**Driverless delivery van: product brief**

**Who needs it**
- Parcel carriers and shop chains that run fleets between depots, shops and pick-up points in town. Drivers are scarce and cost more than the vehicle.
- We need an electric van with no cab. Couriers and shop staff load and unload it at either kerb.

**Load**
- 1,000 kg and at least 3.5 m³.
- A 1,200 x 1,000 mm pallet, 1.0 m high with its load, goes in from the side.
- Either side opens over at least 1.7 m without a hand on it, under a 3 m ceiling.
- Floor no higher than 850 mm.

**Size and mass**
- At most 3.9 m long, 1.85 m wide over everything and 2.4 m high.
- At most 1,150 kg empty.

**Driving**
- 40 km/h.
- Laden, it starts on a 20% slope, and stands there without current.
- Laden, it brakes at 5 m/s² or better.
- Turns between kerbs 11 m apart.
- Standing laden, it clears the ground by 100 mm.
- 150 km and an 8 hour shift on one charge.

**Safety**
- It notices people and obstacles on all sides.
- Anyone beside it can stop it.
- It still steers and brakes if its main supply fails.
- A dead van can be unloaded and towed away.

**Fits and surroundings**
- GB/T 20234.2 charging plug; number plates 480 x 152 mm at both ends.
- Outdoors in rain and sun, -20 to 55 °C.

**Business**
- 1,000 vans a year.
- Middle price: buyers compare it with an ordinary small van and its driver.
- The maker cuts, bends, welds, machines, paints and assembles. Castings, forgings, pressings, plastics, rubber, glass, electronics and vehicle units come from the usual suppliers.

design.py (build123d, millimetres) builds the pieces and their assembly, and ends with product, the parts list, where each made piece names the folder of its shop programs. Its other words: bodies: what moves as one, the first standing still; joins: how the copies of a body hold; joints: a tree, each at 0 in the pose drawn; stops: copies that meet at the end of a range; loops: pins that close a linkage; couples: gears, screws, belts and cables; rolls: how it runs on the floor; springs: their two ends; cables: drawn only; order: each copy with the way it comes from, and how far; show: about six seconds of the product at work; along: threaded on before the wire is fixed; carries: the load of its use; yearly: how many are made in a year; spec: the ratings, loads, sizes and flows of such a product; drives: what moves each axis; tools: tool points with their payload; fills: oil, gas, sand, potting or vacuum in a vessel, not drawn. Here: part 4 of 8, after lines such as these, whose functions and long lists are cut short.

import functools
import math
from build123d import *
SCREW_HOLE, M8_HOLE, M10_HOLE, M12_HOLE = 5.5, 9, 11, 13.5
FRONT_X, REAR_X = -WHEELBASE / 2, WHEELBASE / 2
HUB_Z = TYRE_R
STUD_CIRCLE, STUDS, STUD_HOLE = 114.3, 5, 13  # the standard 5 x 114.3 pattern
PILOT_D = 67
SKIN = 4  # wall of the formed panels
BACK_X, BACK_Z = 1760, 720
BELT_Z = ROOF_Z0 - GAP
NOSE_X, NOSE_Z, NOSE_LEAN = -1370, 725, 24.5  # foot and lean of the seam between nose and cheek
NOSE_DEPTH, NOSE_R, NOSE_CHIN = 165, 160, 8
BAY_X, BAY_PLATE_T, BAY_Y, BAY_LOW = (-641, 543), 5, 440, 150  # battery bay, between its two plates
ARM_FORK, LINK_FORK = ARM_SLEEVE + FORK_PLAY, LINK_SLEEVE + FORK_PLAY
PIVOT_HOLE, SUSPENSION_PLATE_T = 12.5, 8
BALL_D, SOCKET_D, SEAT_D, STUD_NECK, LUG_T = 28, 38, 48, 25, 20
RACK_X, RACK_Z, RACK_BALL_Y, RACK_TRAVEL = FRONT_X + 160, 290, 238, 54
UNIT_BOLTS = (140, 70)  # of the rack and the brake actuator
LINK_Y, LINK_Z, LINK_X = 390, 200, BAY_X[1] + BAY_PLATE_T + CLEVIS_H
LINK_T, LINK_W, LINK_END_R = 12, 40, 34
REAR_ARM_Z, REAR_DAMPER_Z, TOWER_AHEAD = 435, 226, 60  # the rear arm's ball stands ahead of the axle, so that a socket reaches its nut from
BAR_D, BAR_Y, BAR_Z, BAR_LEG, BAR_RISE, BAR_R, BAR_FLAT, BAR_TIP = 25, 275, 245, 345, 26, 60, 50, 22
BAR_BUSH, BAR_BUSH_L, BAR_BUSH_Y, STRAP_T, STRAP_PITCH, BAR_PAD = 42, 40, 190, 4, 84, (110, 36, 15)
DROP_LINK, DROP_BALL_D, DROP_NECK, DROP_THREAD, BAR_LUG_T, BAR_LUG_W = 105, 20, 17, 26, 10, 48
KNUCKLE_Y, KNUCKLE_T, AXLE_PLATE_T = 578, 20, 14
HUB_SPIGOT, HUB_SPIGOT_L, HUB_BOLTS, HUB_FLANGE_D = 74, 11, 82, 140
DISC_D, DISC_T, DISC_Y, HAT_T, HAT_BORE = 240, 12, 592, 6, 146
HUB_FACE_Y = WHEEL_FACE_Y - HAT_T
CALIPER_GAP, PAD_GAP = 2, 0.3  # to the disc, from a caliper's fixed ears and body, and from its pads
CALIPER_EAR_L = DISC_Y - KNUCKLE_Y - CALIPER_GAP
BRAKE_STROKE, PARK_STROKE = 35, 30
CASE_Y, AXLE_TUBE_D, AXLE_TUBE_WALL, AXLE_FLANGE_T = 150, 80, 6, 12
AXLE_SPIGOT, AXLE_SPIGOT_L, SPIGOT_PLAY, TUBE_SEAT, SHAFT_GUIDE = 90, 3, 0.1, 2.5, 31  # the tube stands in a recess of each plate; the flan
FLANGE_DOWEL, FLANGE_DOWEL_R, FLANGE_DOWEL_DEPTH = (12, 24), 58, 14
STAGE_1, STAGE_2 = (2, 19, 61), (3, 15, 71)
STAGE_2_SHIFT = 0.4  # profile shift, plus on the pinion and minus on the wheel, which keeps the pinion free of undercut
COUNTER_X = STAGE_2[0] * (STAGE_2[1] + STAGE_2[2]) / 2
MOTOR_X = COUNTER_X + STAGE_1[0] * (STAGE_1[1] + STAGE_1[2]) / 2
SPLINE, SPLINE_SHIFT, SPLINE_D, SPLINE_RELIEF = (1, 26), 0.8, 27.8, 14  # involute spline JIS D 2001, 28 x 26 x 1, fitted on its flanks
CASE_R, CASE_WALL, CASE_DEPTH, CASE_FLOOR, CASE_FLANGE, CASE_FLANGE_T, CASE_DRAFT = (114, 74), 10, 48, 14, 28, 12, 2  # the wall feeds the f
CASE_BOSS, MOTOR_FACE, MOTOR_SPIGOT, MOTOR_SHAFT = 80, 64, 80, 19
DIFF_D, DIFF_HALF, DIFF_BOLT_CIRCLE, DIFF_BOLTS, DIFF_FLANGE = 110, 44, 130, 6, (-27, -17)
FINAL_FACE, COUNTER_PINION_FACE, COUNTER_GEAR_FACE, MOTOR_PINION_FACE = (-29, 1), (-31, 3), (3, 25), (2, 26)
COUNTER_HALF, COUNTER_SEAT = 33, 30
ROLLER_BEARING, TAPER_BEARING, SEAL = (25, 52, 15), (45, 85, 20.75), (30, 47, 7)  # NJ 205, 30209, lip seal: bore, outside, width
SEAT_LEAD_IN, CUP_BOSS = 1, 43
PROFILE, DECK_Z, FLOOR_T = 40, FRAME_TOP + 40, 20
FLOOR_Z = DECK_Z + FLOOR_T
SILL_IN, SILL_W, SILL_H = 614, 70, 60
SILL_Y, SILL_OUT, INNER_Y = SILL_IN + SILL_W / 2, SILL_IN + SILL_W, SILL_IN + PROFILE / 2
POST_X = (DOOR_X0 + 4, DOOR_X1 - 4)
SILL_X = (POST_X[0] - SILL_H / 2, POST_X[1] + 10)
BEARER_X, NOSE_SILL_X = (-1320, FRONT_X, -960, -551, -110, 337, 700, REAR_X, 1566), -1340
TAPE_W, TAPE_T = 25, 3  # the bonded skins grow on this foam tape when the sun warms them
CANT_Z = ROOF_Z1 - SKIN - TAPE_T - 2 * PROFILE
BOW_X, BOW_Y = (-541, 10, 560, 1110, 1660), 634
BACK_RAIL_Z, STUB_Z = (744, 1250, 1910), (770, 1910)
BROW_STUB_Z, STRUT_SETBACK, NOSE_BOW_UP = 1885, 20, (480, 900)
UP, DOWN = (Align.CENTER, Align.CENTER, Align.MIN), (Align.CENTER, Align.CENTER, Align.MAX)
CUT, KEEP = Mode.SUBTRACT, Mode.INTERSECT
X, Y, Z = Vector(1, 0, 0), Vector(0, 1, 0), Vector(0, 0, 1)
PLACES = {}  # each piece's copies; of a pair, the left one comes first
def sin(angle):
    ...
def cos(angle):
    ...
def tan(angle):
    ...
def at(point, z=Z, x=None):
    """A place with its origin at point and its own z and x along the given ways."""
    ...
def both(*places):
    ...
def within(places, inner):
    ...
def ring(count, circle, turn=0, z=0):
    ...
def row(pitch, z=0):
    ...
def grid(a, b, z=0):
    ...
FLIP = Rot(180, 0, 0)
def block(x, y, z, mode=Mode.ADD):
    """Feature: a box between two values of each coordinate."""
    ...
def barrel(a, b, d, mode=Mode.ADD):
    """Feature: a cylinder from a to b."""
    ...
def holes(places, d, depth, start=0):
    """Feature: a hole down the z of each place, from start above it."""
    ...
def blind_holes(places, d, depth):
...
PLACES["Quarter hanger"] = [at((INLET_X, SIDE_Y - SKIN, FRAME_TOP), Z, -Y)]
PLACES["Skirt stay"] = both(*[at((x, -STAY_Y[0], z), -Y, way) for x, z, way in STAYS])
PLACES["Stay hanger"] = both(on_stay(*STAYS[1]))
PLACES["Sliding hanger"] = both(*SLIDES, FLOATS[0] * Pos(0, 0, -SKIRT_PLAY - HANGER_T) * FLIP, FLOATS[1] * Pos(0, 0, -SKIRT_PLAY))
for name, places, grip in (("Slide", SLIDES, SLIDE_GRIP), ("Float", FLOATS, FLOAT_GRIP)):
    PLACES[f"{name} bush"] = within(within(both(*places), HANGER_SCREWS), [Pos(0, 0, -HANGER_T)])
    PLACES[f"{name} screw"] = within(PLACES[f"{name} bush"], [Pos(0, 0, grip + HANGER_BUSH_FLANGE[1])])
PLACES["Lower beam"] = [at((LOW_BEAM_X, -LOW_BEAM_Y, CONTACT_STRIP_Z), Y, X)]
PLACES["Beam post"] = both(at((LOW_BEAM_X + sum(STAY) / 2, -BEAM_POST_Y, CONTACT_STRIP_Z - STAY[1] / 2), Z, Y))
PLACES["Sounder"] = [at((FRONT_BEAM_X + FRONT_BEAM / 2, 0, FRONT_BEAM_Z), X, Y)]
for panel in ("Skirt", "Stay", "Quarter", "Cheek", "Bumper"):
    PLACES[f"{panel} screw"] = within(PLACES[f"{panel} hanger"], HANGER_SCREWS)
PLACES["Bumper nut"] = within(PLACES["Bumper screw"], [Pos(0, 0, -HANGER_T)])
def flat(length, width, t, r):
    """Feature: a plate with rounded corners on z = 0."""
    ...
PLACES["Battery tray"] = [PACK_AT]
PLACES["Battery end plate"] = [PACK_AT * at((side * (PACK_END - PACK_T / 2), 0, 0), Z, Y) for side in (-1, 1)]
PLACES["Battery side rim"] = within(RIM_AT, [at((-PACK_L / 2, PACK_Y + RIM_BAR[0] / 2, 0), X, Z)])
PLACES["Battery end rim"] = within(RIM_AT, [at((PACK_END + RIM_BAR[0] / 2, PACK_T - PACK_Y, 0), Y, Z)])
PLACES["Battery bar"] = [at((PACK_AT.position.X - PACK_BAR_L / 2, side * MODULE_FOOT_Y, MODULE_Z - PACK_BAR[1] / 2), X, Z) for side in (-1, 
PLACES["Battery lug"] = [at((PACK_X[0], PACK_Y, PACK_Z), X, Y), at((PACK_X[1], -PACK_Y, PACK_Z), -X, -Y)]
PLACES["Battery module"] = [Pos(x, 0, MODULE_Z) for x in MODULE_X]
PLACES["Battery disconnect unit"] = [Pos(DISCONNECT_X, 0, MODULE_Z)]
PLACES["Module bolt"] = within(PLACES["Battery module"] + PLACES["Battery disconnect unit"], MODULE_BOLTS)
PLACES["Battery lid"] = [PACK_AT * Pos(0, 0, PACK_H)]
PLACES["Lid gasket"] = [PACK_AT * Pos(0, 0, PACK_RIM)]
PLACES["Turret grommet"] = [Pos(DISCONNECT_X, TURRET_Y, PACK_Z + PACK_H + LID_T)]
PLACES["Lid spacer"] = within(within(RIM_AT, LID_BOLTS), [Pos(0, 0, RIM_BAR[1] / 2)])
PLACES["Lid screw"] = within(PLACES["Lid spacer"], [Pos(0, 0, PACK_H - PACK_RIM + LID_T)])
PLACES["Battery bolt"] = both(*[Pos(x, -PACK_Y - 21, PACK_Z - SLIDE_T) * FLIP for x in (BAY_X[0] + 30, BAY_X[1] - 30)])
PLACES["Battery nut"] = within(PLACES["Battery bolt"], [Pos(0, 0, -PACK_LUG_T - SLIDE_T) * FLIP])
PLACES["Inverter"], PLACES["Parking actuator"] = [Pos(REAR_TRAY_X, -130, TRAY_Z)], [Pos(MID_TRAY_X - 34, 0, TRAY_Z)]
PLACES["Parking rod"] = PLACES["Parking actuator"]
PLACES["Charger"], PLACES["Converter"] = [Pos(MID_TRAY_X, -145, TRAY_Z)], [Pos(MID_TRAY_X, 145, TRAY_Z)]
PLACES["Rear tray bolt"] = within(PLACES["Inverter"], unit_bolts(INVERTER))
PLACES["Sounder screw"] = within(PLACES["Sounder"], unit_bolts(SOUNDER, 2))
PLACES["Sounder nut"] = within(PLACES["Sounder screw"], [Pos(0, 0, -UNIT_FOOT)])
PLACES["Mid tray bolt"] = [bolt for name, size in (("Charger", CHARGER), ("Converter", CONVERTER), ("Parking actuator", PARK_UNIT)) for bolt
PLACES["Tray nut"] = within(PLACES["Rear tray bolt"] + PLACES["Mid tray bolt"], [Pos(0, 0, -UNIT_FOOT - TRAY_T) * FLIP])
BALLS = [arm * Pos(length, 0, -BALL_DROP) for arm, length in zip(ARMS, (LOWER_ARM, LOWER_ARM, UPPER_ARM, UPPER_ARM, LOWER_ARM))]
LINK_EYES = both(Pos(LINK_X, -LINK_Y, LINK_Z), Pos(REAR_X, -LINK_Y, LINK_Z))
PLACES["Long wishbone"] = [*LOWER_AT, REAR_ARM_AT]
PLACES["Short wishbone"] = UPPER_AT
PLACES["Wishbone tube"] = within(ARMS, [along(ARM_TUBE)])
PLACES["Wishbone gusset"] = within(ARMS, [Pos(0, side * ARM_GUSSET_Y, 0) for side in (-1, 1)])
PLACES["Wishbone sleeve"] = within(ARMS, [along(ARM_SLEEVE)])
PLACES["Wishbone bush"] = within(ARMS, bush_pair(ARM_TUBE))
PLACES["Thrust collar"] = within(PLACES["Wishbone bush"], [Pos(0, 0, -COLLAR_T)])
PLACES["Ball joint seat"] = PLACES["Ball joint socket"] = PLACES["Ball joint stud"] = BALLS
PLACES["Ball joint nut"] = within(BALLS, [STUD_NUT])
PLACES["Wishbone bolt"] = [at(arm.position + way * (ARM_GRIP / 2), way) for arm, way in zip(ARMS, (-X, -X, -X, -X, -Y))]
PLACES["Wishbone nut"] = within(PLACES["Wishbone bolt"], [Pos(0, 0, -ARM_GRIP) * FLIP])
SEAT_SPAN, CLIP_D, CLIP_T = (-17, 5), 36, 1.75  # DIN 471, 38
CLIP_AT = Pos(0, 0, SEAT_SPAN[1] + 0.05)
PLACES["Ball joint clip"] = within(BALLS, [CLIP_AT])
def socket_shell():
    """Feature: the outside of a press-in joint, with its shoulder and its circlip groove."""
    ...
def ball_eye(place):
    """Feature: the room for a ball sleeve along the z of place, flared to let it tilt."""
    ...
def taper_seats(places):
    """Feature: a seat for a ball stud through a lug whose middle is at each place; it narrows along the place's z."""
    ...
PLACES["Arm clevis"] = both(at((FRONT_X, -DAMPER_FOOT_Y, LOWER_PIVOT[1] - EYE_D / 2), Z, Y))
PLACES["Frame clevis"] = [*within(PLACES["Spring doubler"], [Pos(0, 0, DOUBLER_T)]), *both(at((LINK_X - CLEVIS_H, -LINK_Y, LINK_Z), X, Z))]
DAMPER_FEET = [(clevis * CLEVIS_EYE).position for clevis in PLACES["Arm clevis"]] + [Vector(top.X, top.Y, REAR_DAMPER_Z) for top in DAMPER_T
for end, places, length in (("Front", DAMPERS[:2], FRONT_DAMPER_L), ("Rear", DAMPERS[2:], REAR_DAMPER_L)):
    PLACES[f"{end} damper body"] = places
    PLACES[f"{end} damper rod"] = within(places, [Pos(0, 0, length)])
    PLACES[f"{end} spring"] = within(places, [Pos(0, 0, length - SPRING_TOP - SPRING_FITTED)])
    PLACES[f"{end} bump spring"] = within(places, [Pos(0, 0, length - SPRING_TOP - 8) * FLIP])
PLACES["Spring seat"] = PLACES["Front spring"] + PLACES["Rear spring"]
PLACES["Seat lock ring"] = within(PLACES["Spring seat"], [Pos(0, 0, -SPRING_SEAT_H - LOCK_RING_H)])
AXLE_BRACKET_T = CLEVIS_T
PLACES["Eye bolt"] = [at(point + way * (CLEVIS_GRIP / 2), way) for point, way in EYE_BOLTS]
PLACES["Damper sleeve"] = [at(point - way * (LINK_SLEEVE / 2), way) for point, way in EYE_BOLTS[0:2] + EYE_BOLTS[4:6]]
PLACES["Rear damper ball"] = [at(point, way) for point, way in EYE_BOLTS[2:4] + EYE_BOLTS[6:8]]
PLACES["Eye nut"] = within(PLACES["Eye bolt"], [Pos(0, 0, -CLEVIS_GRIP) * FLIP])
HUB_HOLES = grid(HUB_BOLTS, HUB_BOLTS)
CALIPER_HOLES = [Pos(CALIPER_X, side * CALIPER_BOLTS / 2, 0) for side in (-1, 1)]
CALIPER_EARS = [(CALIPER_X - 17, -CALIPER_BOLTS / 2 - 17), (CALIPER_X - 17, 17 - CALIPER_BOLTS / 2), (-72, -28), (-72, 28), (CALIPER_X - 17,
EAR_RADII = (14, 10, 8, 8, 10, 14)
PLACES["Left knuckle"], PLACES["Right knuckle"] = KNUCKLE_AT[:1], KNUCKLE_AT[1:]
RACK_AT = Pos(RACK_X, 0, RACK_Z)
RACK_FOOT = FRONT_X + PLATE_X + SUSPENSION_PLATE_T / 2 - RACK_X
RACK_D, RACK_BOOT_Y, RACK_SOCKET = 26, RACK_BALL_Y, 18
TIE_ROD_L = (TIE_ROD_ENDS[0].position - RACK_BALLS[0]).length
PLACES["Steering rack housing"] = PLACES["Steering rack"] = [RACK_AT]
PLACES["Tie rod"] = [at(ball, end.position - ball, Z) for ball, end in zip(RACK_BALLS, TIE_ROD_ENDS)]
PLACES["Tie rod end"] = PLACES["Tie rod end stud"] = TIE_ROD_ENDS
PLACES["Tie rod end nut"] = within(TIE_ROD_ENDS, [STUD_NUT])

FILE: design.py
END_SHANK, END_THREAD = 75, 35
PLACES["Tie rod lock nut"] = within(PLACES["Tie rod"], [Pos(0, 0, TIE_ROD_L - END_SHANK) * FLIP])
BRAKE_AT = Pos(FRONT_X - PLATE_X - SUSPENSION_PLATE_T / 2, 0, RACK_Z) * Rot(0, 0, 180)
PLACES["Brake actuator"] = PLACES["Brake plunger"] = [BRAKE_AT]


def unit_feet(x):
    """The four tapped holes of a unit whose feet stand at x and face -x."""
    return [at((x, p.position.X, p.position.Y), -X) for p in grid(*UNIT_BOLTS)]


PLACES["Unit bolt"] = within(within([RACK_AT], unit_feet(RACK_FOOT)) + within([BRAKE_AT], unit_feet(0)), [Pos(0, 0, SUSPENSION_PLATE_T)])


def rack_housing():
    stop = RACK_BALL_Y - 44 - RACK_TRAVEL
    with BuildPart() as housing:
        barrel((0, -stop, 0), (0, stop, 0), 50)
        for side in (-1, 1):
            block((RACK_FOOT, -5), [side * (UNIT_BOLTS[0] / 2 + k * 14) for k in (-1, 1)], (-UNIT_BOLTS[1] / 2 - 14, UNIT_BOLTS[1] / 2 + 14))
            folds = [(28 + 4 * (k % 2), stop - 8 + k * (RACK_BOOT_Y - stop + 8) / 12) for k in range(13)]  # bellows, drawn open at the end
            boot = [(20, stop - 8), *folds, (25, RACK_BOOT_Y), (25, stop), (20, stop)]
            revolve(outline([(r, side * y) for r, y in boot]), Axis.Y)
        barrel((22, -30, -28), (22, -30, 60), 46)  # pinion
        barrel((22, -30, 52), (22, -30, 92), 104)  # worm wheel and angle sensors
        barrel((62, -30, 72), (62, 30, 72), 44)
        barrel((62, 30, 72), (62, 165, 72), 84)  # motor and its driver
        barrel((0, -stop, 0), (0, stop, 0), RACK_D + 0.1, CUT)
        holes(unit_feet(RACK_FOOT), 10, 22)
    return housing.part


def steering_rack():
    with BuildPart() as rack:
        barrel((0, -RACK_BALL_Y + 20, 0), (0, RACK_BALL_Y - 20, 0), RACK_D)
        for side in (-1, 1):
            barrel((0, side * (RACK_BALL_Y - 44), 0), (0, side * (RACK_BALL_Y + 5), 0), 2 * RACK_SOCKET)
            with Locations((0, side * RACK_BALL_Y, 0)):
                Sphere(13.05, mode=CUT)
    return rack.part


def tie_rod():
    with BuildPart() as rod:
        Sphere(13)
        barrel((0, 0, 0), (0, 0, TIE_ROD_L - END_SHANK + END_THREAD - 8), 14)
    return rod.part


def tie_rod_end():
    with BuildPart() as end:
        lathe([(0, -18), (14, -18), (19, -13), (19, 5), (17, 7), (0, 7)])
        barrel((10, 0, -4), (30, 0, -2), 16)
        barrel((24, 0, 0), (END_SHANK, 0, 0), 21)
        barrel((END_SHANK - END_THREAD, 0, 0), (END_SHANK, 0, 0), 14, CUT)
        Sphere(BALL_D / 2 + 0.05, mode=CUT)
    return end.part


BRAKE_AXIS_X, PLUNGER_D = 62, 22


def brake_actuator():
    with BuildPart() as unit:
        block((0, 24), (-UNIT_BOLTS[0] / 2 - 16, UNIT_BOLTS[0] / 2 + 16), (-UNIT_BOLTS[1] / 2 - 14, UNIT_BOLTS[1] / 2 + 14))
        block((20, 104), (-50, 50), (-45, 45))  # valve block and driver
        barrel((BRAKE_AXIS_X, 50, 0), (BRAKE_AXIS_X, 170, 0), 74)  # motor and ball screw
        barrel((BRAKE_AXIS_X, -50, 0), (BRAKE_AXIS_X, -170, 0), 42)  # tandem master cylinder
        block((32, 92), (-160, -60), (16, 85))  # reservoir
        barrel((BRAKE_AXIS_X, -110, 85), (BRAKE_AXIS_X, -110, 100), 40)
        barrel((BRAKE_AXIS_X, -100 - BRAKE_STROKE, 0), (BRAKE_AXIS_X, 20, 0), PLUNGER_D + 0.1, CUT)
        barrel((BRAKE_AXIS_X, -170, 0), (BRAKE_AXIS_X, -100, 0), 8, CUT)  # pressure port
        holes(unit_feet(0), 10, 22)
    return unit.part


def brake_plunger():
    with BuildPart() as plunger:
        barrel((BRAKE_AXIS_X, -100, 0), (BRAKE_AXIS_X, 20, 0), PLUNGER_D)
    return plunger.part


# The axle rolls by 8.5 degrees each way about the rear arm's ball. Its links then swing 5 degrees and twist 8.5, so each of their eyes is a cross-axis ball joint.
LINK_L, SEAT_MIDDLE = REAR_X - LINK_X, sum(SEAT_SPAN) / 2
PLACES["Trailing link"] = LINK_EYES[::2]
PLACES["Link joint ball"] = [at(eye.position, Y * math.copysign(1, eye.position.Y)) for eye in LINK_EYES]
PLACES["Link seat"] = PLACES["Link joint socket"] = within(PLACES["Link joint ball"], [Pos(0, 0, -SEAT_MIDDLE)])
PLACES["Link joint clip"] = within(PLACES["Link seat"], [CLIP_AT])
# The stabiliser turns in two bushes on the rear bay plate, and two drop links join its legs to lugs on the axle.
PLACES["Stabiliser pad"] = both(at((BAY_X[1] + BAY_PLATE_T, -BAR_BUSH_Y, BAR_Z), X, Z))
PLACES["Stabiliser strap"] = within(PLACES["Stabiliser pad"], [Pos(0, 0, BAR_PAD[2])])
PLACES["Stabiliser bush"] = within(PLACES["Stabiliser strap"], [Pos(0, 0, BAR_BUSH / 2) * half for half in (FLIP, Pos())])
PLACES["Stabiliser bolt"] = within(PLACES["Stabiliser strap"], row(STRAP_PITCH, STRAP_T))
BAR_AT = Pos(PLACES["Stabiliser bush"][0].position.X, 0, BAR_Z) * Rot(0, -BAR_RISE, 0)
BAR_FLAT_T, BAR_OUT = 0.4 * BAR_D, BAR_Y + BAR_D / 2
DROP_FOOT = (BAR_AT * Pos(BAR_LEG, -BAR_OUT - DROP_NECK, 0)).position - Z * DROP_LINK
PLACES["Stabiliser bar"] = [BAR_AT]
PLACES["Drop link"] = both(at(DROP_FOOT, Y, Z))
PLACES["Drop link stud"] = within(PLACES["Drop link"], [Pos(), Pos(DROP_LINK, 0, 0)])
PLACES["Stabiliser nut"] = within(PLACES["Drop link"], [Pos(0, 0, DROP_NECK + BAR_LUG_T), Pos(DROP_LINK, 0, DROP_NECK + BAR_FLAT_T)])
PLACES["Stabiliser lug"] = both(Pos(REAR_X, BAR_LUG_T / 2 - BAR_OUT, HUB_Z))


def make_trailing_link():
    r, waist = LINK_END_R, LINK_W / 2
    half = [(-r, r), (r - 10, r), (r + 20, waist), (LINK_L - r - 20, waist), (LINK_L - r + 10, r), (LINK_L + r, r)]
    with BuildPart() as link:
        plate(half + [(x, -z) for x, z in half[::-1]], (r - 1, 30, 30, 30, 30, r - 1) * 2, LINK_T)
        cross_holes([(0, 0), (LINK_L, 0)], SEAT_D + 0.3)
    return link.part


def link_joint_socket():
    with BuildPart() as socket:
        socket_shell()
        ball_eye(Pos(0, 0, SEAT_MIDDLE))
    return socket.part


def make_stabiliser_bar():
    root = BAR_LEG + BAR_TIP - BAR_FLAT
    blend = root - 1.2 * BAR_D
    with BuildPart() as bar:
        with BuildLine() as path:
            FilletPolyline((blend, -BAR_Y), (0, -BAR_Y), (0, BAR_Y), (blend, BAR_Y), radius=BAR_R)
        with BuildSketch(Plane.YZ.offset(blend)):
            with Locations((-BAR_Y, 0)):
                Circle(BAR_D / 2)
        sweep(path=path.line)
        for side in (-1, 1):  # ends hammered flat
            with BuildSketch(Plane.YZ.offset(root)) as flat:
                with Locations((side * (BAR_OUT - BAR_FLAT_T / 2), 0)):
                    Rectangle(BAR_FLAT_T, 1.96 * BAR_D)
            with BuildSketch(Plane.YZ.offset(blend)):
                with Locations((side * BAR_Y, 0)):
                    Circle(BAR_D / 2)
            loft()
            extrude(flat.sketch, BAR_FLAT, dir=X)
        cross_holes([(BAR_LEG, 0)], PIVOT_HOLE)
    return bar.part


def make_stabiliser_pad():
    with BuildPart() as pad:
        flat(*BAR_PAD, 6)
        holes(row(STRAP_PITCH, BAR_PAD[2]), 10, BAR_PAD[2])
    return pad.part


def stabiliser_bush():
    """One of a bush's two halves."""
    r = BAR_BUSH / 2
    with BuildPart() as bush:
        plate(symmetric([(r, 0), (r, r)]), (0, STRAP_T, STRAP_T, 0), BAR_BUSH_L)
        cross_holes([(0, 0)], BAR_D + 0.1)
    return bush.part


def stabiliser_strap():
    t, side = STRAP_T, (BAR_BUSH + STRAP_T) / 2
    with BuildPart() as strap:
        extrude(strip(symmetric([(BAR_PAD[0] / 2, t / 2), (side, t / 2), (side, BAR_BUSH + t / 2)]), t, t), BAR_PAD[1] / 2, both=True)
        holes(row(STRAP_PITCH, t), M10_HOLE, t)
    return strap.part


def drop_link():
    """Lies along x; both of its studs point along z."""
    with BuildPart() as link:
        barrel((0, 0, -3), (DROP_LINK, 0, -3), 10)
        for x in (0, DROP_LINK):
            barrel((x, 0, -13), (x, 0, 5), 28)
            with Locations((x, 0, 0)):
                Sphere(DROP_BALL_D / 2 + 0.05, mode=CUT)
    return link.part


def drop_link_stud():
    top = DROP_NECK + DROP_THREAD
    with BuildPart() as stud:
        Sphere(DROP_BALL_D / 2)
        lathe([(0, 0), (5.5, 0), (5.5, DROP_NECK - 5), (11, DROP_NECK - 3), (11, DROP_NECK), (6, DROP_NECK), (6, top - 1), (5.4, top), (0, top)])
    return stud.part


def make_stabiliser_lug():
    """Narrow at the tube, to let a socket pass on either side to the flange's bolts."""
    x, z, half = DROP_FOOT.X - REAR_X, DROP_FOOT.Z - HUB_Z, BAR_LUG_W / 2
    with BuildPart() as lug:
        plate([(0, -half), (0, half), (-70, half), (x - 17, z + 16), (x - 17, z - 16), (-70, -half)], (0, 0, 60, 14, 14, 60), BAR_LUG_T)
        cross_holes([(0, 0)], AXLE_TUBE_D)
        cross_holes([(x, z)], PIVOT_HOLE)
    return lug.part


# ======== Hubs and brakes ========

HUB_FACE, HUB_END, NUT_SEAT = HUB_FACE_Y - KNUCKLE_Y, PILOT_END_Y - KNUCKLE_Y, 52
PLACES["Front hub bearing"] = PLACES["Front hub"] = on_wheels(KNUCKLE_Y, corners=CORNERS[:2])
PLACES["Rear hub bearing"] = PLACES["Rear hub"] = on_wheels(KNUCKLE_Y, corners=CORNERS[2:])
CAP_RING_D, CAP_RING_CORD, CAP_RING_Z = 64, 2, HUB_END - 3.2  # O-ring 64 x 2; the cap squeezes it by a quarter
PLACES["Cap ring"] = on_wheels(KNUCKLE_Y + CAP_RING_Z)
PLACES["Brake disc"] = on_wheels(HUB_FACE_Y)
for end, corners, grip in (("Front", CORNERS[:2], KNUCKLE_T), ("Rear", CORNERS[2:], AXLE_PLATE_T)):
    PLACES[f"{end} caliper"] = on_wheels(KNUCKLE_Y, corners=corners)
    PLACES[f"{end} hub bolt"] = on_wheels(KNUCKLE_Y - grip, within(HUB_HOLES, [FLIP]), corners)
    PLACES[f"{end} caliper bolt"] = on_wheels(KNUCKLE_Y - grip, within(CALIPER_HOLES, [FLIP]), corners)


def hub_bearing():
    with BuildPart() as bearing:
        with BuildSketch():
            RectangleRounded(HUB_BOLTS + 22, HUB_BOLTS + 22, 11)
        extrude(amount=12)
        lathe([(0, -HUB_SPIGOT_L), (HUB_SPIGOT / 2 - 1, -HUB_SPIGOT_L), (HUB_SPIGOT / 2 - 0.03, 1 - HUB_SPIGOT_L), (HUB_SPIGOT / 2 - 0.03, 0), (40, 0), (40, 34), (0, 34)])
        lathe([(0, -HUB_SPIGOT_L), (29.3, -HUB_SPIGOT_L), (29.3, 0), (24.05, 0), (24.05, 24), (29.3, 24), (29.3, 34), (0, 34)], mode=CUT)
        holes(HUB_HOLES, 10, 0, 12)
    return bearing.part


def wheel_hub(driven):
    pilot = PILOT_D / 2 - 0.05
    groove = [(r, CAP_RING_Z + z) for r, z in ((pilot, -1.3), (CAP_RING_D / 2, -1.3), (CAP_RING_D / 2, 1.3), (pilot, 1.3))]
    with BuildPart() as hub:
        races = [(0, -HUB_SPIGOT_L), (29, -HUB_SPIGOT_L), (29, -0.05), (24, -0.05), (24, 24.05), (29, 24.05), (29, HUB_FACE - 12)]
        lathe(races + [(HUB_FLANGE_D / 2, HUB_FACE - 12), (HUB_FLANGE_D / 2, HUB_FACE), (pilot, HUB_FACE), *groove, (pilot, HUB_END - 1), (pilot - 1, HUB_END), (27, HUB_END), (27, NUT_SEAT), (0, NUT_SEAT)])
        with Locations(*ring(STUDS, STUD_CIRCLE, z=HUB_FACE)):
            Cylinder(6, 27, align=UP)
        if driven:
            spline_bore((12, NUT_SEAT))
            holes([Pos(0, 0, 12)], SEAL[0] + 0.4, 12 + HUB_SPIGOT_L)
    return hub.part


def cap_ring():
    with BuildPart() as o_ring:
        Torus((CAP_RING_D + CAP_RING_CORD) / 2, CAP_RING_CORD / 2)
    return o_ring.part


DISC_BORE = PILOT_D + 0.2


def make_brake_disc():
    low, hat, rim = DISC_Y - HUB_FACE_Y, HAT_BORE / 2, DISC_D / 2
    with BuildPart() as disc:
        lathe([(DISC_BORE / 2, 0), (hat, 0), (hat, low), (rim, low), (rim, low + DISC_T), (hat + HAT_T, low + DISC_T), (hat + HAT_T, HAT_T), (DISC_BORE / 2, HAT_T)], (0, 1, 0, 0, 0, 1))
        holes(ring(STUDS, STUD_CIRCLE, z=HAT_T), STUD_HOLE, HAT_T)
    return disc.part


def brake_caliper(piston):
    inner, outer, rim = CALIPER_EAR_L, CALIPER_EAR_L + DISC_T + 2 * CALIPER_GAP, DISC_D / 2
    with BuildPart() as caliper:
        body = [(86, 0), (146, 0), (146, outer + 6), (134, outer + 16), (86, outer + 16), (86, outer), (rim + 3, outer), (rim + 3, inner), (86, inner)]
        revolve(outline(body, plane=Plane.XZ.rotated((0, 0, 180 - 26))), Axis.Z, 52)
        for foot, way in ((inner, 1), (outer, -1)):  # pads
            face = foot + way * (CALIPER_GAP - PAD_GAP)
            revolve(outline([(88, foot), (rim - 1, foot), (rim - 1, face), (88, face)], plane=Plane.XZ.rotated((0, 0, 180 - 21))), Axis.Z, 42)
        for ear in CALIPER_HOLES:
            barrel(ear.position, ear.position + Z * inner, 26)
        barrel((-108, 0, 0), (-108, 0, -40), min(piston + 8, 48))  # piston
        holes(CALIPER_HOLES, 10, 0, inner)
    return caliper.part


# ======== Rear axle: motor, two gear stages and differential ========

# z of the gears runs to the left from the joint of the two case halves; x runs toward the motor.
GEARS_AT = at((REAR_X, CASE_Y, HUB_Z), -Y, X)
COUNTER_AT, MOTOR_AT = GEARS_AT * Pos(COUNTER_X, 0, 0), GEARS_AT * Pos(MOTOR_X, 0, 0)
HALVES = [GEARS_AT, GEARS_AT * FLIP]
SHIM_T, ROLLER_FLOAT = 0.5, 0.3  # the shims are chosen to preload the taper bearings; the countershaft floats between the ribs of its two bearings
TAPER_BACK, CASE_TOP, CASE_PILOT = DIFF_HALF + SHIM_T + TAPER_BEARING[2], CASE_DEPTH + CASE_FLOOR, 4
TAPER_SEAT, ROLLER_SEAT = TAPER_BEARING[1] - 0.04, ROLLER_BEARING[1] - 0.03  # N7, as the aluminium grows when warm
# At the motor's peak torque the right roller bearing takes 10.5 kN of its static 27 kN.
FLANGE_MIDDLE = CASE_WALL + (CASE_FLANGE - CASE_WALL) / 2 - 1


def on_flange(angle):
    """A point on the bolt line round the case, by the way that it faces."""
    big = cos(angle) < (CASE_R[0] - CASE_R[1]) / MOTOR_X
    r = CASE_R[0 if big else 1] + FLANGE_MIDDLE
    return Pos((0 if big else MOTOR_X) + r * cos(angle), r * sin(angle), 0)


def between(a, b):
    return Pos((a.position + b.position) / 2)

CASE_BOLTS = [place for side in (-1, 1) for place in (on_flange(side * 35), on_flange(side * 78), between(on_flange(side * 78), on_flange(side * 80)), on_flange(side * 80), on_flange(side * 118), on_flange(side * 156))]
CASE_DOWELS = [on_flange(137), on_flange(-56)]
DOWEL_HOLE, FAR_DOWEL = within([FLIP], CASE_DOWELS)  # in the right half the far dowel sits in a slot, so that both go in
DOWEL_SLOT, DOWEL_SLOT_L = at(FAR_DOWEL.position, Z, FAR_DOWEL.position - DOWEL_HOLE.position), 1
MOTOR_HOLES = within([Pos(MOTOR_X, 0, 0)], HUB_HOLES)
FLANGE_HOLES, FLANGE_THREAD = grid(HUB_BOLTS, HUB_BOLTS, CASE_BOSS), 21
FLANGE_DOWEL_AT = Pos(-FLANGE_DOWEL_R, 0, CASE_BOSS)  # pressed into the case; the flange has a radial slot for it, as its spigot centres it
PLUGS = [Pos(45, 84, CASE_TOP), Pos(150, -62, CASE_TOP)]  # drain and breather, on the right half
PLACES["Left gear case"], PLACES["Right gear case"] = HALVES[:1], HALVES[1:]
PLACES["Case bolt"] = within(HALVES[1:], within(CASE_BOLTS, [Pos(0, 0, CASE_FLANGE_T - 1)]))
PLACES["Case dowel"] = within(HALVES[:1], within(CASE_DOWELS, [Pos(0, 0, -10)]))
PLACES["Drain plug"], PLACES["Breather plug"] = [[HALVES[1] * plug * Pos(0, 0, -1)] for plug in PLUGS]
PLACES["Motor stator"] = PLACES["Motor rotor"] = [MOTOR_AT * Pos(0, 0, MOTOR_FACE)]
MOTOR_FLANGE_T, MOTOR_THREAD = 20, 17
PLACES["Motor bolt"] = within(HALVES[:1], within(MOTOR_HOLES, [Pos(0, 0, CASE_DEPTH) * FLIP]))  # from inside the open case, into blind holes
PLACES["Motor pinion"] = [MOTOR_AT]
MOTOR_KEY, COUNTER_KEY = (6, 6, 20, 3.5), (8, 7, 25, 4)  # DIN 6885: width, height, length, depth in the shaft
COUNTER_KEY_Z = (COUNTER_GEAR_FACE[0] + COUNTER_HALF) / 2


def keyway(key, shaft, z):
    return at((shaft / 2 - key[3], 0, z), X, Z)


MOTOR_KEYWAY, COUNTER_KEYWAY = keyway(MOTOR_KEY, MOTOR_SHAFT, sum(MOTOR_PINION_FACE) / 2), keyway(COUNTER_KEY, COUNTER_SEAT, COUNTER_KEY_Z)
PLACES["Motor key"], PLACES["Counter key"] = [MOTOR_AT * MOTOR_KEYWAY], [COUNTER_AT * COUNTER_KEYWAY]
PLACES["Countershaft"] = PLACES["Counter gear"] = [COUNTER_AT]
PLACES["Roller bearing outer ring"] = PLACES["Roller bearing inner ring"] = within(HALVES, [Pos(COUNTER_X, 0, COUNTER_HALF)])
PLACES["Differential case"] = PLACES["Final gear"] = [GEARS_AT]
PLACES["Side gear"] = HALVES
DIFF_HOLES = ring(DIFF_BOLTS, DIFF_BOLT_CIRCLE, z=DIFF_FLANGE[0])
PLACES["Final gear bolt"] = within([GEARS_AT], within(DIFF_HOLES, [FLIP]))
PLACES["Taper bearing outer ring"] = PLACES["Taper bearing inner ring"] = within(HALVES, [Pos(0, 0, TAPER_BACK) * FLIP])
PLACES["Bearing shim"] = within(HALVES, [Pos(0, 0, DIFF_HALF)])
PLACES["Shaft seal"] = within(HALVES, [Pos(0, 0, CASE_BOSS - CASE_PILOT - SEAT_LEAD_IN) * FLIP])
PLACES["Axle flange"] = within(HALVES, [Pos(0, 0, CASE_BOSS)])
PLACES["Axle flange bolt"] = within(PLACES["Axle flange"], grid(HUB_BOLTS, HUB_BOLTS, AXLE_FLANGE_T))
PLACES["Flange dowel"] = within(HALVES, [FLANGE_DOWEL_AT * Pos(0, 0, -FLANGE_DOWEL_DEPTH)])
PLACES["Long axle tube"], PLACES["Short axle tube"] = [[flange * Pos(0, 0, AXLE_FLANGE_T - TUBE_SEAT)] for flange in PLACES["Axle flange"]]
PLACES["Long half shaft"], PLACES["Short half shaft"] = HALVES[:1], HALVES[1:]
PLACES["Axle end plate"] = on_wheels(KNUCKLE_Y, corners=CORNERS[2:])
PLACES["Half shaft nut"] = on_wheels(KNUCKLE_Y + NUT_SEAT, corners=CORNERS[2:])
PLACES["Axle bracket"] = both(*[Pos(REAR_X, -LINK_Y + side * (LINK_FORK + AXLE_BRACKET_T) / 2, HUB_Z) for side in (-1, 1)])
TOWER_TOP, TOWER_Y, TOWER_T, TOWER_HALF = BALLS[4].position.Z - STUD_NECK, 32, 12, 26
PLACES["Tower leg"] = both(Pos(REAR_X, -TOWER_Y, HUB_Z))
PLACES["Tower top"] = [Pos(REAR_X - TOWER_AHEAD, 0, TOWER_TOP - LUG_T)]
PLACES["Tower web"] = [at((REAR_X, 0, HUB_Z), Z, Y)]
LONG_REACH, SHORT_REACH = KNUCKLE_Y + CASE_Y, KNUCKLE_Y - CASE_Y  # from the case's joint to each hub


def case_outline(more, z):
    """The plan of the gear case, more outside its room, at height z."""
    (big, small), lean = [r + more for r in CASE_R], math.acos((CASE_R[0] - CASE_R[1]) / MOTOR_X)
    a, b = [[(x + r * math.cos(lean), side * r * math.sin(lean)) for side in (-1, 1)] for x, r in ((0, big), (MOTOR_X, small))]
    with BuildSketch(Plane.XY.offset(z)) as plan:
        with BuildLine():
            ThreePointArc(a[1], (-big, 0), a[0])
            Line(a[0], b[0])
            ThreePointArc(b[0], (MOTOR_X + small, 0), b[1])
            Line(b[1], a[1])
        make_face()
    return plan.sketch


def drafted_boss(x, d, z0, z1, mode=Mode.ADD):
    """Feature: a boss that is d across at z1 and widens toward z0."""
    with Locations(at((x, 0, z0), (0, 0, z1 - z0))):
        Cone(d / 2 + abs(z1 - z0) * tan(CASE_DRAFT), d / 2, abs(z1 - z0), align=UP, mode=mode)


def case_outside(motor, stock):
    with BuildPart() as case:
        extrude(case_outline(CASE_WALL, 0), CASE_TOP, taper=CASE_DRAFT)
        fillet(case.faces().sort_by(Axis.Z)[-1].edges(), 8)
        extrude(case_outline(CASE_FLANGE, -stock), CASE_FLANGE_T + stock, taper=CASE_DRAFT)
        drafted_boss(0, HUB_FLANGE_D + 4, CASE_TOP, CASE_BOSS + stock)
        if motor:
            drafted_boss(MOTOR_X, HUB_FLANGE_D, CASE_TOP, MOTOR_FACE + stock)
    return case.part


def case_room(motor, stock):
    """The room for the gears, with the cored holes."""
    with BuildPart() as room:
        extrude(case_outline(stock * tan(CASE_DRAFT), -stock), CASE_DEPTH + stock, taper=CASE_DRAFT)
        fillet(room.faces().sort_by(Axis.Z)[-1].edges(), 4)
        drafted_boss(COUNTER_X, ROLLER_BEARING[1] + 14, CASE_DEPTH, COUNTER_HALF, CUT)
        drafted_boss(COUNTER_X, 42, COUNTER_HALF, CASE_DEPTH + 2)
        drafted_boss(0, TAPER_BEARING[1] + 16, CASE_DEPTH, CUP_BOSS, CUT)
        drafted_boss(0, 70, CUP_BOSS, TAPER_BACK + 3)
        drafted_boss(0, 38, TAPER_BACK + 3, CASE_BOSS + stock)
        if motor:
            drafted_boss(MOTOR_X, MOTOR_SPIGOT - 6, CASE_DEPTH, MOTOR_FACE + stock)
    return room.part


def lead_in(place, d):
    """Feature: the chamfer at the mouth of a seat that runs down the z of place."""
    with Locations(place):
        Cone(d / 2, d / 2 + SEAT_LEAD_IN, SEAT_LEAD_IN, align=DOWN, mode=CUT)


def case_half(motor):
    """Feature: a machined half of the gear case."""
    add(case_outside(motor, 0))
    add(case_room(motor, 0), mode=CUT)
    holes([Pos(0, 0, TAPER_BACK)], TAPER_SEAT, TAPER_BACK)
    holes([Pos(COUNTER_X, 0, COUNTER_HALF)], ROLLER_SEAT, 0, ROLLER_BEARING[2])
    holes([Pos(0, 0, CASE_BOSS)], AXLE_SPIGOT, CASE_PILOT)
    holes([Pos(0, 0, CASE_BOSS)], SEAL[1], CASE_PILOT + SEAT_LEAD_IN + SEAL[2])
    lead_in(Pos(0, 0, CUP_BOSS) * FLIP, TAPER_SEAT)
    lead_in(Pos(COUNTER_X, 0, COUNTER_HALF) * FLIP, ROLLER_SEAT)
    lead_in(Pos(0, 0, CASE_BOSS - CASE_PILOT), SEAL[1])
    holes(FLANGE_HOLES, 12, FLANGE_THREAD)
    blind_holes(FLANGE_HOLES, 10.2, FLANGE_THREAD + 3)
    holes([FLANGE_DOWEL_AT], FLANGE_DOWEL[0], FLANGE_DOWEL_DEPTH)
    holes([FLANGE_DOWEL_AT], FLANGE_DOWEL[0] - 0.2, FLANGE_DOWEL_DEPTH + 2)


def make_left_gear_case():
    with BuildPart() as case:
        case_half(True)
        holes([Pos(MOTOR_X, 0, CASE_DEPTH)], MOTOR_SPIGOT, 0, MOTOR_FACE)
        holes(within(MOTOR_HOLES, [Pos(0, 0, CASE_DEPTH)]), M10_HOLE, 0, MOTOR_FACE)
        holes(CASE_BOLTS, 8, 0, CASE_FLANGE_T)
        holes(CASE_DOWELS, 8, 0, CASE_FLANGE_T)
    return case.part


def make_right_gear_case():
    with BuildPart() as case:
        case_half(False)
        holes(CASE_BOLTS, 9, 0, CASE_FLANGE_T)
        holes(within(CASE_BOLTS, [Pos(0, 0, CASE_FLANGE_T)]), 14, 1)
        holes([DOWEL_HOLE], 8, CASE_FLANGE_T)
        with BuildSketch(Plane(DOWEL_SLOT)):
            SlotCenterToCenter(DOWEL_SLOT_L, 8)
        extrude(amount=CASE_FLANGE_T, mode=CUT)
        holes(PLUGS, 14, CASE_FLOOR + 1)
        holes(PLUGS, 22, 1)
    return case.part


SCREW_PLUGS = {14: (19, 3, 12, 6), 24: (29, 4, 14, 12)}  # DIN 908, pitch 1.5: collar across and high, thread length, socket


def screw_plug(d, vent=0):
    collar, high, length, socket = SCREW_PLUGS[d]
    with BuildPart() as plug:
        lathe([(0, high + vent), (collar / 2, high + vent), (collar / 2, 0), *shank(d, length, 1)])
        hexagon(socket, -7, CUT, Plane.XY.offset(high + vent))
    return plug.part


MOTOR_D, MOTOR_L, ROTOR_D, ROTOR_SPAN = 190, 255, 110, (75, 195)
MOTOR_PORT, MOTOR_TAIL_T = 24, 14  # an anvil backs the shaft through this port while the pinion is pressed on, so that the 13 kN pass no bearing
MOTOR_PORT_AT = Pos(0, 0, MOTOR_L)
PLACES["Motor plug"] = within(PLACES["Motor stator"], [MOTOR_PORT_AT])


def motor_stator():
    with BuildPart() as motor:
        lathe([(0, -4), (MOTOR_SPIGOT / 2 - 0.02, -4), (MOTOR_SPIGOT / 2 - 0.02, 0), (74, 0), (74, MOTOR_FLANGE_T), (44, MOTOR_FLANGE_T), (44, 52), (74, 52), (MOTOR_D / 2 - 12, 60), (MOTOR_D / 2 - 12, MOTOR_L - 30), (55, MOTOR_L - 20), (55, MOTOR_L), (0, MOTOR_L)])
        with Locations(*[Rot(0, 0, 15 * k) * Pos(MOTOR_D / 2 - 8, 0, 142) for k in range(24)]):  # cooling fins
            Box(16, 4, 150)
        block((-45, 45), (70, MOTOR_D / 2 + 25), (85, 180))  # terminal box
        lathe([(0, -4), (12.55, -4), (12.55, ROTOR_SPAN[0] - 0.1), (ROTOR_D / 2 + 0.6, ROTOR_SPAN[0] - 0.1), (ROTOR_D / 2 + 0.6, ROTOR_SPAN[1] + 0.1), (12.55, ROTOR_SPAN[1] + 0.1), (12.55, MOTOR_L - MOTOR_TAIL_T), (0, MOTOR_L - MOTOR_TAIL_T)], mode=CUT)
        holes([MOTOR_PORT_AT], MOTOR_PORT, MOTOR_TAIL_T)
        holes(HUB_HOLES, 10, 0, MOTOR_THREAD)
    return motor.part


def motor_rotor():
    nose, shoulder = [z - MOTOR_FACE for z in MOTOR_PINION_FACE]
    with BuildPart() as rotor:
        lathe([(0, nose), (MOTOR_SHAFT / 2 - 0.6, nose), (MOTOR_SHAFT / 2 + 0.01, nose + 0.6), (MOTOR_SHAFT / 2 + 0.01, shoulder), (12.5, shoulder), (12.5, ROTOR_SPAN[0]), (ROTOR_D / 2, ROTOR_SPAN[0]), (ROTOR_D / 2, ROTOR_SPAN[1]),
               (12.5, ROTOR_SPAN[1]), (12.5, MOTOR_L - MOTOR_TAIL_T - 2), (0, MOTOR_L - MOTOR_TAIL_T - 2)])
        add(Pos(0, 0, -MOTOR_FACE) * MOTOR_KEYWAY * parallel_key(*MOTOR_KEY[:3]), mode=CUT)
    return rotor.part


def keyway_top(key, bore):
    return bore / 2 + key[1] - key[3] + 0.3


def keyed_bore(key, bore, span):
    low, top = span
    lathe([(0, low), (bore / 2 + 0.5, low), (bore / 2, low + 0.5), (bore / 2, top - 0.5), (bore / 2 + 0.5, top), (0, top)], mode=CUT)
    block((0, keyway_top(key, bore)), (-key[0] / 2, key[0] / 2), span, CUT)


def make_motor_pinion():
    with BuildPart() as pinion:
        teeth_between(gear_teeth(*STAGE_1[:2]), MOTOR_PINION_FACE)
        keyed_bore(MOTOR_KEY, MOTOR_SHAFT, MOTOR_PINION_FACE)
    return pinion.part


COUNTER_HUB_D = 48


def make_counter_gear():
    hub = COUNTER_HUB_D / 2
    with BuildPart() as gear:
        teeth_between(gear_teeth(STAGE_1[0], STAGE_1[2]), COUNTER_GEAR_FACE)
        lathe([(0, COUNTER_GEAR_FACE[1]), (hub, COUNTER_GEAR_FACE[1]), (hub, COUNTER_HALF - 2), (hub - 2, COUNTER_HALF - 2), (hub - 2, COUNTER_HALF - 1), (0, COUNTER_HALF - 1)])
        keyed_bore(COUNTER_KEY, COUNTER_SEAT, (COUNTER_GEAR_FACE[0], COUNTER_HALF - 1))
    return gear.part


def countershaft_section(stock=0.0):
    """The turned blank's outside (r, z), from the right end to the left."""
    journal, end, seat = ROLLER_BEARING[0] / 2 + 0.01 + stock, COUNTER_HALF + ROLLER_BEARING[2], COUNTER_SEAT / 2 + 0.015 + stock
    tip, (low, top) = STAGE_2[0] * (STAGE_2[1] / 2 + 1 + STAGE_2_SHIFT), COUNTER_PINION_FACE
    return [(journal - 0.8, -end), (journal, 0.8 - end), (journal, -COUNTER_HALF), (16, -COUNTER_HALF), (16, low), (tip, low), (tip, top), (seat, top), (seat, COUNTER_HALF - 0.5), (seat - 0.5, COUNTER_HALF), (journal, COUNTER_HALF), (journal, end - 0.8), (journal - 0.8, end)]


def make_countershaft():
    section = countershaft_section()
    with BuildPart() as shaft:
        lathe([(0, section[0][1]), *[(min(r, 18), z) for r, z in section], (0, section[-1][1])])
        teeth_between(gear_teeth(*STAGE_2[:2], shift=STAGE_2_SHIFT), COUNTER_PINION_FACE)
        add(COUNTER_KEYWAY * parallel_key(*COUNTER_KEY[:3]), mode=CUT)
    return shaft.part


DIFF_FLANGE_D, DIFF_RECESS_D = 150, 154


def make_final_gear():
    (low, top), r = FINAL_FACE, DIFF_D / 2
    with BuildPart() as gear:
        teeth_between(gear_teeth(STAGE_2[0], STAGE_2[2], shift=-STAGE_2_SHIFT), FINAL_FACE)
        lathe([(0, low), (DIFF_RECESS_D / 2, low), (DIFF_RECESS_D / 2, DIFF_FLANGE[1]), (r + 0.5, DIFF_FLANGE[1]), (r, DIFF_FLANGE[1] + 0.5), (r, top), (0, top)], (0, 0, 1), CUT)
        holes(DIFF_HOLES, 10, 0, top - DIFF_FLANGE[0])
    return gear.part


SIDE_GEAR = (12, 40)

def differential_case():
    r, journal = DIFF_D / 2 - 0.02, TAPER_BEARING[0] / 2 + 0.005
    half = [(SEAL[0] / 2 + 0.2, DIFF_HALF + 19), (journal - 1, DIFF_HALF + 19), (journal, DIFF_HALF + 18), (journal, DIFF_HALF), (28, DIFF_HALF), (28, DIFF_HALF - 1), (r - 10, DIFF_HALF - 3), (r, DIFF_HALF - 13)]
    flange = [(r, DIFF_FLANGE[1]), (DIFF_FLANGE_D / 2, DIFF_FLANGE[1]), (DIFF_FLANGE_D / 2, DIFF_FLANGE[0]), (r, DIFF_FLANGE[0])]
    inside = [(SEAL[0] / 2 + 0.2, SIDE_GEAR[1] + 0.1), (21.05, SIDE_GEAR[1] + 0.1), (21.05, 28), (38, 28), (44, 12)]
    with BuildPart() as case:
        lathe(half + flange + [(a, -z) for a, z in half[::-1]] + [(a, -z) for a, z in inside] + inside[::-1])
        barrel((-50, 0, 0), (50, 0, 0), 16)  # cross pin
        Box(34, 34, 2 * SIDE_GEAR[0] - 0.2)  # thrust block
        holes(DIFF_HOLES, M10_HOLE, 0, DIFF_FLANGE[1] - DIFF_FLANGE[0])
    return case.part


def side_gear():
    with BuildPart() as gear:
        lathe([(0, SIDE_GEAR[0]), (24, SIDE_GEAR[0]), (36, 22), (36, 27.9), (21, 27.9), (21, SIDE_GEAR[1]), (0, SIDE_GEAR[1])])
        spline_bore(SIDE_GEAR)
    return gear.part


def roller_bearing_ring(outer):
    """The outer ring with its rollers as one ring. The inner ring slides into them up to its one rib."""
    (bore, outside, width), track, rib = ROLLER_BEARING, 31.5 / 2, 3
    with BuildPart() as part:
        if outer:
            lathe([(21.9, 0), (outside / 2, 0), (outside / 2, width), (21.9, width), (21.9, width - rib), (track + 0.02, width - rib), (track + 0.02, rib), (21.9, rib)], (0, 1, 1))
        else:
            lathe([(bore / 2, 0), (17.35, 0), (17.35, rib - ROLLER_FLOAT / 2), (track, rib - ROLLER_FLOAT / 2), (track, width - 2), (track - 0.5, width), (bore / 2, width)], (0.6, 0, 0, 0, 0, 0, 0.6))
    return part.part


def taper_bearing_ring(outer):
    bore, outside, width = TAPER_BEARING
    track = [(34.55, 0), (38.8, 16)]
    with BuildPart() as part:  # the inner ring with its rollers as one cone
        if outer:
            lathe([*track, (outside / 2, 16), (outside / 2, 0)], (0, 0, 0, 1.5))
        else:
            lathe([(bore / 2, width - 19), (30, width - 19), (35.2, 2.7), (38.7, 15.9), (33, 17.5), (31, width), (bore / 2, width)])
    return part.part


def shaft_seal():
    r, big, w = SEAL[0] / 2, SEAL[1] / 2, SEAL[2]
    with BuildPart() as seal:
        lathe([(big - 0.6, 0), (big, 0.7), (big, w - 0.7), (big - 0.6, w), (big - 2.3, w), (big - 2.3, 2), (r + 2.1, 2), (r + 2.5, w - 0.4), (r + 1.6, w - 0.4), (r, 5), (r + 1.5, 0)])
    return seal.part


SHAFT_BAR = 35


def half_shaft_splines(reach):
    return SIDE_GEAR, (reach + 12, reach + NUT_SEAT - 4)


def half_shaft_section(reach, tip=SPLINE_D / 2):
    """The turned blank's outside (r, z); reach is the distance from the case's joint to the end plate's outer face."""
    (a, b), (c, d) = half_shaft_splines(reach)
    r, neck, bar, shoulder = SEAL[0] / 2, 12, SHAFT_BAR / 2, reach - HUB_SPIGOT_L
    slope = (tip - neck) / 2 - 1
    inner = [(tip - 1.5, a), (tip, a + 1.5), (tip, b - slope), (neck, b + 1), (neck, b + SPLINE_RELIEF), (r, b + SPLINE_RELIEF + 8), (r, CASE_BOSS + 18), (bar, CASE_BOSS + 23)]
    return inner + [(bar, shoulder), (r, shoulder), (r, c - SPLINE_RELIEF - 6), (neck, c - SPLINE_RELIEF), (neck, c - 1), (tip, c + slope), (tip, d - 1), (tip - 1, d), (10, d), (10, d + 22.5), (8.5, d + 24)]


def half_shaft(reach):
    section = half_shaft_section(reach)
    with BuildPart() as shaft:
        lathe([(0, section[0][1]), *section, (0, section[-1][1])])
        for low, top in half_shaft_splines(reach):
            root = SPLINE[0] * (SPLINE[1] / 2 + SPLINE_SHIFT - 1.25)
            gaps = Face(Wire.make_circle(SHAFT_BAR / 2)) - gear_teeth(*SPLINE, 0.04, SPLINE_SHIFT, (SPLINE_D / 2 + 0.1, root))
            teeth_between(gaps.face(), (low - 1.5, top + 1.5), CUT)
    return shaft.part


def make_long_half_shaft():
    return half_shaft(LONG_REACH)


def make_short_half_shaft():
    return half_shaft(SHORT_REACH)


def axle_tube(reach):
    return sleeve(AXLE_TUBE_D - 2 * AXLE_TUBE_WALL, AXLE_TUBE_D, reach - AXLE_PLATE_T - CASE_BOSS - AXLE_FLANGE_T + 2 * TUBE_SEAT)


def make_long_axle_tube():
    return axle_tube(LONG_REACH)


def make_short_axle_tube():
    return axle_tube(SHORT_REACH)


def make_axle_flange():
    """Its face, spigot, bolt holes and dowel slot are cut after welding, in line with the end plate's."""
    spigot, guide, rim, seat, top = (AXLE_SPIGOT - SPIGOT_PLAY) / 2, SHAFT_GUIDE / 2, HUB_FLANGE_D / 2 + 4, AXLE_TUBE_D / 2 + 0.15, AXLE_FLANGE_T
    with BuildPart() as flange:
        lathe([(guide, -AXLE_SPIGOT_L), (spigot - 0.5, -AXLE_SPIGOT_L), (spigot, 0.5 - AXLE_SPIGOT_L), (spigot, 0), (rim, 0), (rim, top), (seat, top), (seat, top - TUBE_SEAT), (guide + 4, top - TUBE_SEAT), (guide, top - TUBE_SEAT - 4)])
        holes(HUB_HOLES, M12_HOLE, 0, top)
        with BuildSketch():
            with Locations((-FLANGE_DOWEL_R, 0)):
                SlotCenterToCenter(DOWEL_SLOT_L, FLANGE_DOWEL[0] + 0.03)
        extrude(amount=top, mode=CUT)
    return flange.part


def axle_end_blank(stock=0):
    with BuildPart() as end:
        extrude(outline([*CALIPER_EARS, (62, 62), (62, -62)], (*EAR_RADII, 20, 20), Plane.XY.offset(stock)), -AXLE_PLATE_T - stock)
        holes([Pos()], HUB_SPIGOT - 3 * stock, AXLE_PLATE_T, stock)
    return end.part


def make_axle_end_plate():
    """Its face, the hub's seat and the bolt holes are cut after welding."""
    with BuildPart() as end:
        add(axle_end_blank())
        holes([Pos(0, 0, TUBE_SEAT - AXLE_PLATE_T)], AXLE_TUBE_D + 0.3, TUBE_SEAT)
        holes(HUB_HOLES + CALIPER_HOLES, M10_HOLE, AXLE_PLATE_T)
    return end.part


def make_axle_bracket():
    link, damper = (0, LINK_Z - HUB_Z), (DAMPER_FEET[2].X - REAR_X, REAR_DAMPER_Z - HUB_Z)
    with BuildPart() as bracket:
        plate([(-54, 54), (-54, -30), (-24, link[1] - 24), (24, link[1] - 24), (damper[0] + 24, damper[1] - 22), (damper[0] + 24, damper[1] + 18), (62, damper[1] + 26), (54, 54)], (50, 30, 20, 20, 18, 18, 15, 48), AXLE_BRACKET_T)
        cross_holes([(0, 0)], AXLE_TUBE_D + 0.3)
        cross_holes([link, damper], PIVOT_HOLE)
    return bracket.part


def make_tower_leg():
    top, front = TOWER_TOP - LUG_T - HUB_Z, -TOWER_AHEAD - 20
    with BuildPart() as leg:
        plate([(TOWER_HALF, 10), (TOWER_HALF, top), (front, top), (front, top - 12), (-TOWER_HALF, 62), (-TOWER_HALF, 10)], (0, 0, 0, 6, 20), TOWER_T)
        cross_holes([(0, 0)], AXLE_TUBE_D)
    return leg.part


def make_tower_web():
    """Between the two legs; takes the side force down into the tube."""
    with BuildPart() as web:
        plate(symmetric([(TOWER_Y - TOWER_T / 2, z) for z in (AXLE_TUBE_D / 2, TOWER_TOP - LUG_T - HUB_Z)]), (), TOWER_T)
    return web.part


TOWER_SEAT = Pos(0, 0, LUG_T / 2) * FLIP


def tower_top_blank():
    with BuildPart() as top:
        with Locations((TOWER_AHEAD / 2 - 8, 0)):
            add(slab((TOWER_AHEAD + 36, 2 * TOWER_Y + TOWER_T + 6, LUG_T)))
        fillet(top.edges().filter_by(Axis.Z), 6)
    return top.part


def make_tower_top():
    with BuildPart() as top:
        add(tower_top_blank())
        taper_seats([TOWER_SEAT])
    return top.part


# ======== Cargo box: a welded skeleton of aluminium profiles ========

BACK_POST_X = BACK_X - SKIN - TAPE_T - PROFILE / 2
POST_BACK = POST_X[1] + SILL_H / 2
STRUT_FOOT_X = seam_x(FLOOR_Z) + STRUT_SETBACK + PROFILE / 2 / cos(NOSE_LEAN)
STRUT_L = (BROW_STUB_Z - FLOOR_Z) / cos(NOSE_LEAN)
BROW_STUB_X = seam_x(BROW_STUB_Z) + STRUT_SETBACK
BACK_POST_Z = BACK_RAIL_Z[0] - PROFILE / 2
CANT_L = BOW_X[-1] + PROFILE / 2 - SILL_X[0]
PLACES["Sill"] = both(at((SILL_X[0], -SILL_Y, FLOOR_Z - SILL_H / 2), X, Z))
PLACES["Nose sill"] = both(at((NOSE_SILL_X, -SILL_Y, FLOOR_Z - PROFILE / 2), X, Z))
PLACES["Bearer"] = [at((x, -SILL_IN, DECK_Z - PROFILE / 2), Y, Z) for x in BEARER_X]
PLACES["Door post"] = both(at((POST_X[0], -SILL_Y, FLOOR_Z), Z, X), at((POST_X[1], -SILL_Y, FLOOR_Z), Z, -X))
PLACES["Nose strut"] = both(at((STRUT_FOOT_X, -SILL_Y, FLOOR_Z), NOSE_UP, X))
PLACES["Brow stub"] = both(at((BROW_STUB_X, -SILL_Y, BROW_STUB_Z + PROFILE / 2), X, Z))
PLACES["Cant rail"] = both(at((SILL_X[0], -INNER_Y, CANT_Z + PROFILE / 2), X, Z))
PLACES["Roof bow"] = [at((x, -BOW_Y, CANT_Z + 1.5 * PROFILE), Y, Z) for x in BOW_X]
PLACES["Back post"] = both(at((BACK_POST_X, -INNER_Y, BACK_POST_Z), Z, X))
PLACES["Back stub"] = both(*[at((POST_BACK, -INNER_Y, z), X, Z) for z in STUB_Z])
PLACES["Back rail"] = [at((BACK_POST_X, -SILL_IN, z), Y, Z) for z in BACK_RAIL_Z]
PLACES["Nose bow"] = [NOSE_AT * Pos(0, up, 0) for up in NOSE_BOW_UP]
ROOF_TAPE_L, NOSE_TAPE_L, BACK_TAPE_L, PILLAR_TAPE_L = 1200, 1000, 1060, 1150
PLACES["Roof tape"] = [at((x, 0, CANT_Z + 2 * PROFILE), Z, Y) for x in BOW_X]
PLACES["Nose tape"] = within(PLACES["Nose bow"], [Pos(0, 0, NOSE_DEPTH - SKIN - TAPE_T)])
PLACES["Back tape"] = [at((BACK_POST_X + PROFILE / 2, 0, z), X, Y) for z in BACK_RAIL_Z]
PLACES["Pillar tape"] = both(at((BACK_POST_X + PROFILE / 2, 4 - INNER_Y, (BACK_Z + BELT_Z) / 2), X, Z))
STRUT_FACE = -STRUT_SETBACK * cos(NOSE_LEAN)  # the nose struts' front, off the seam
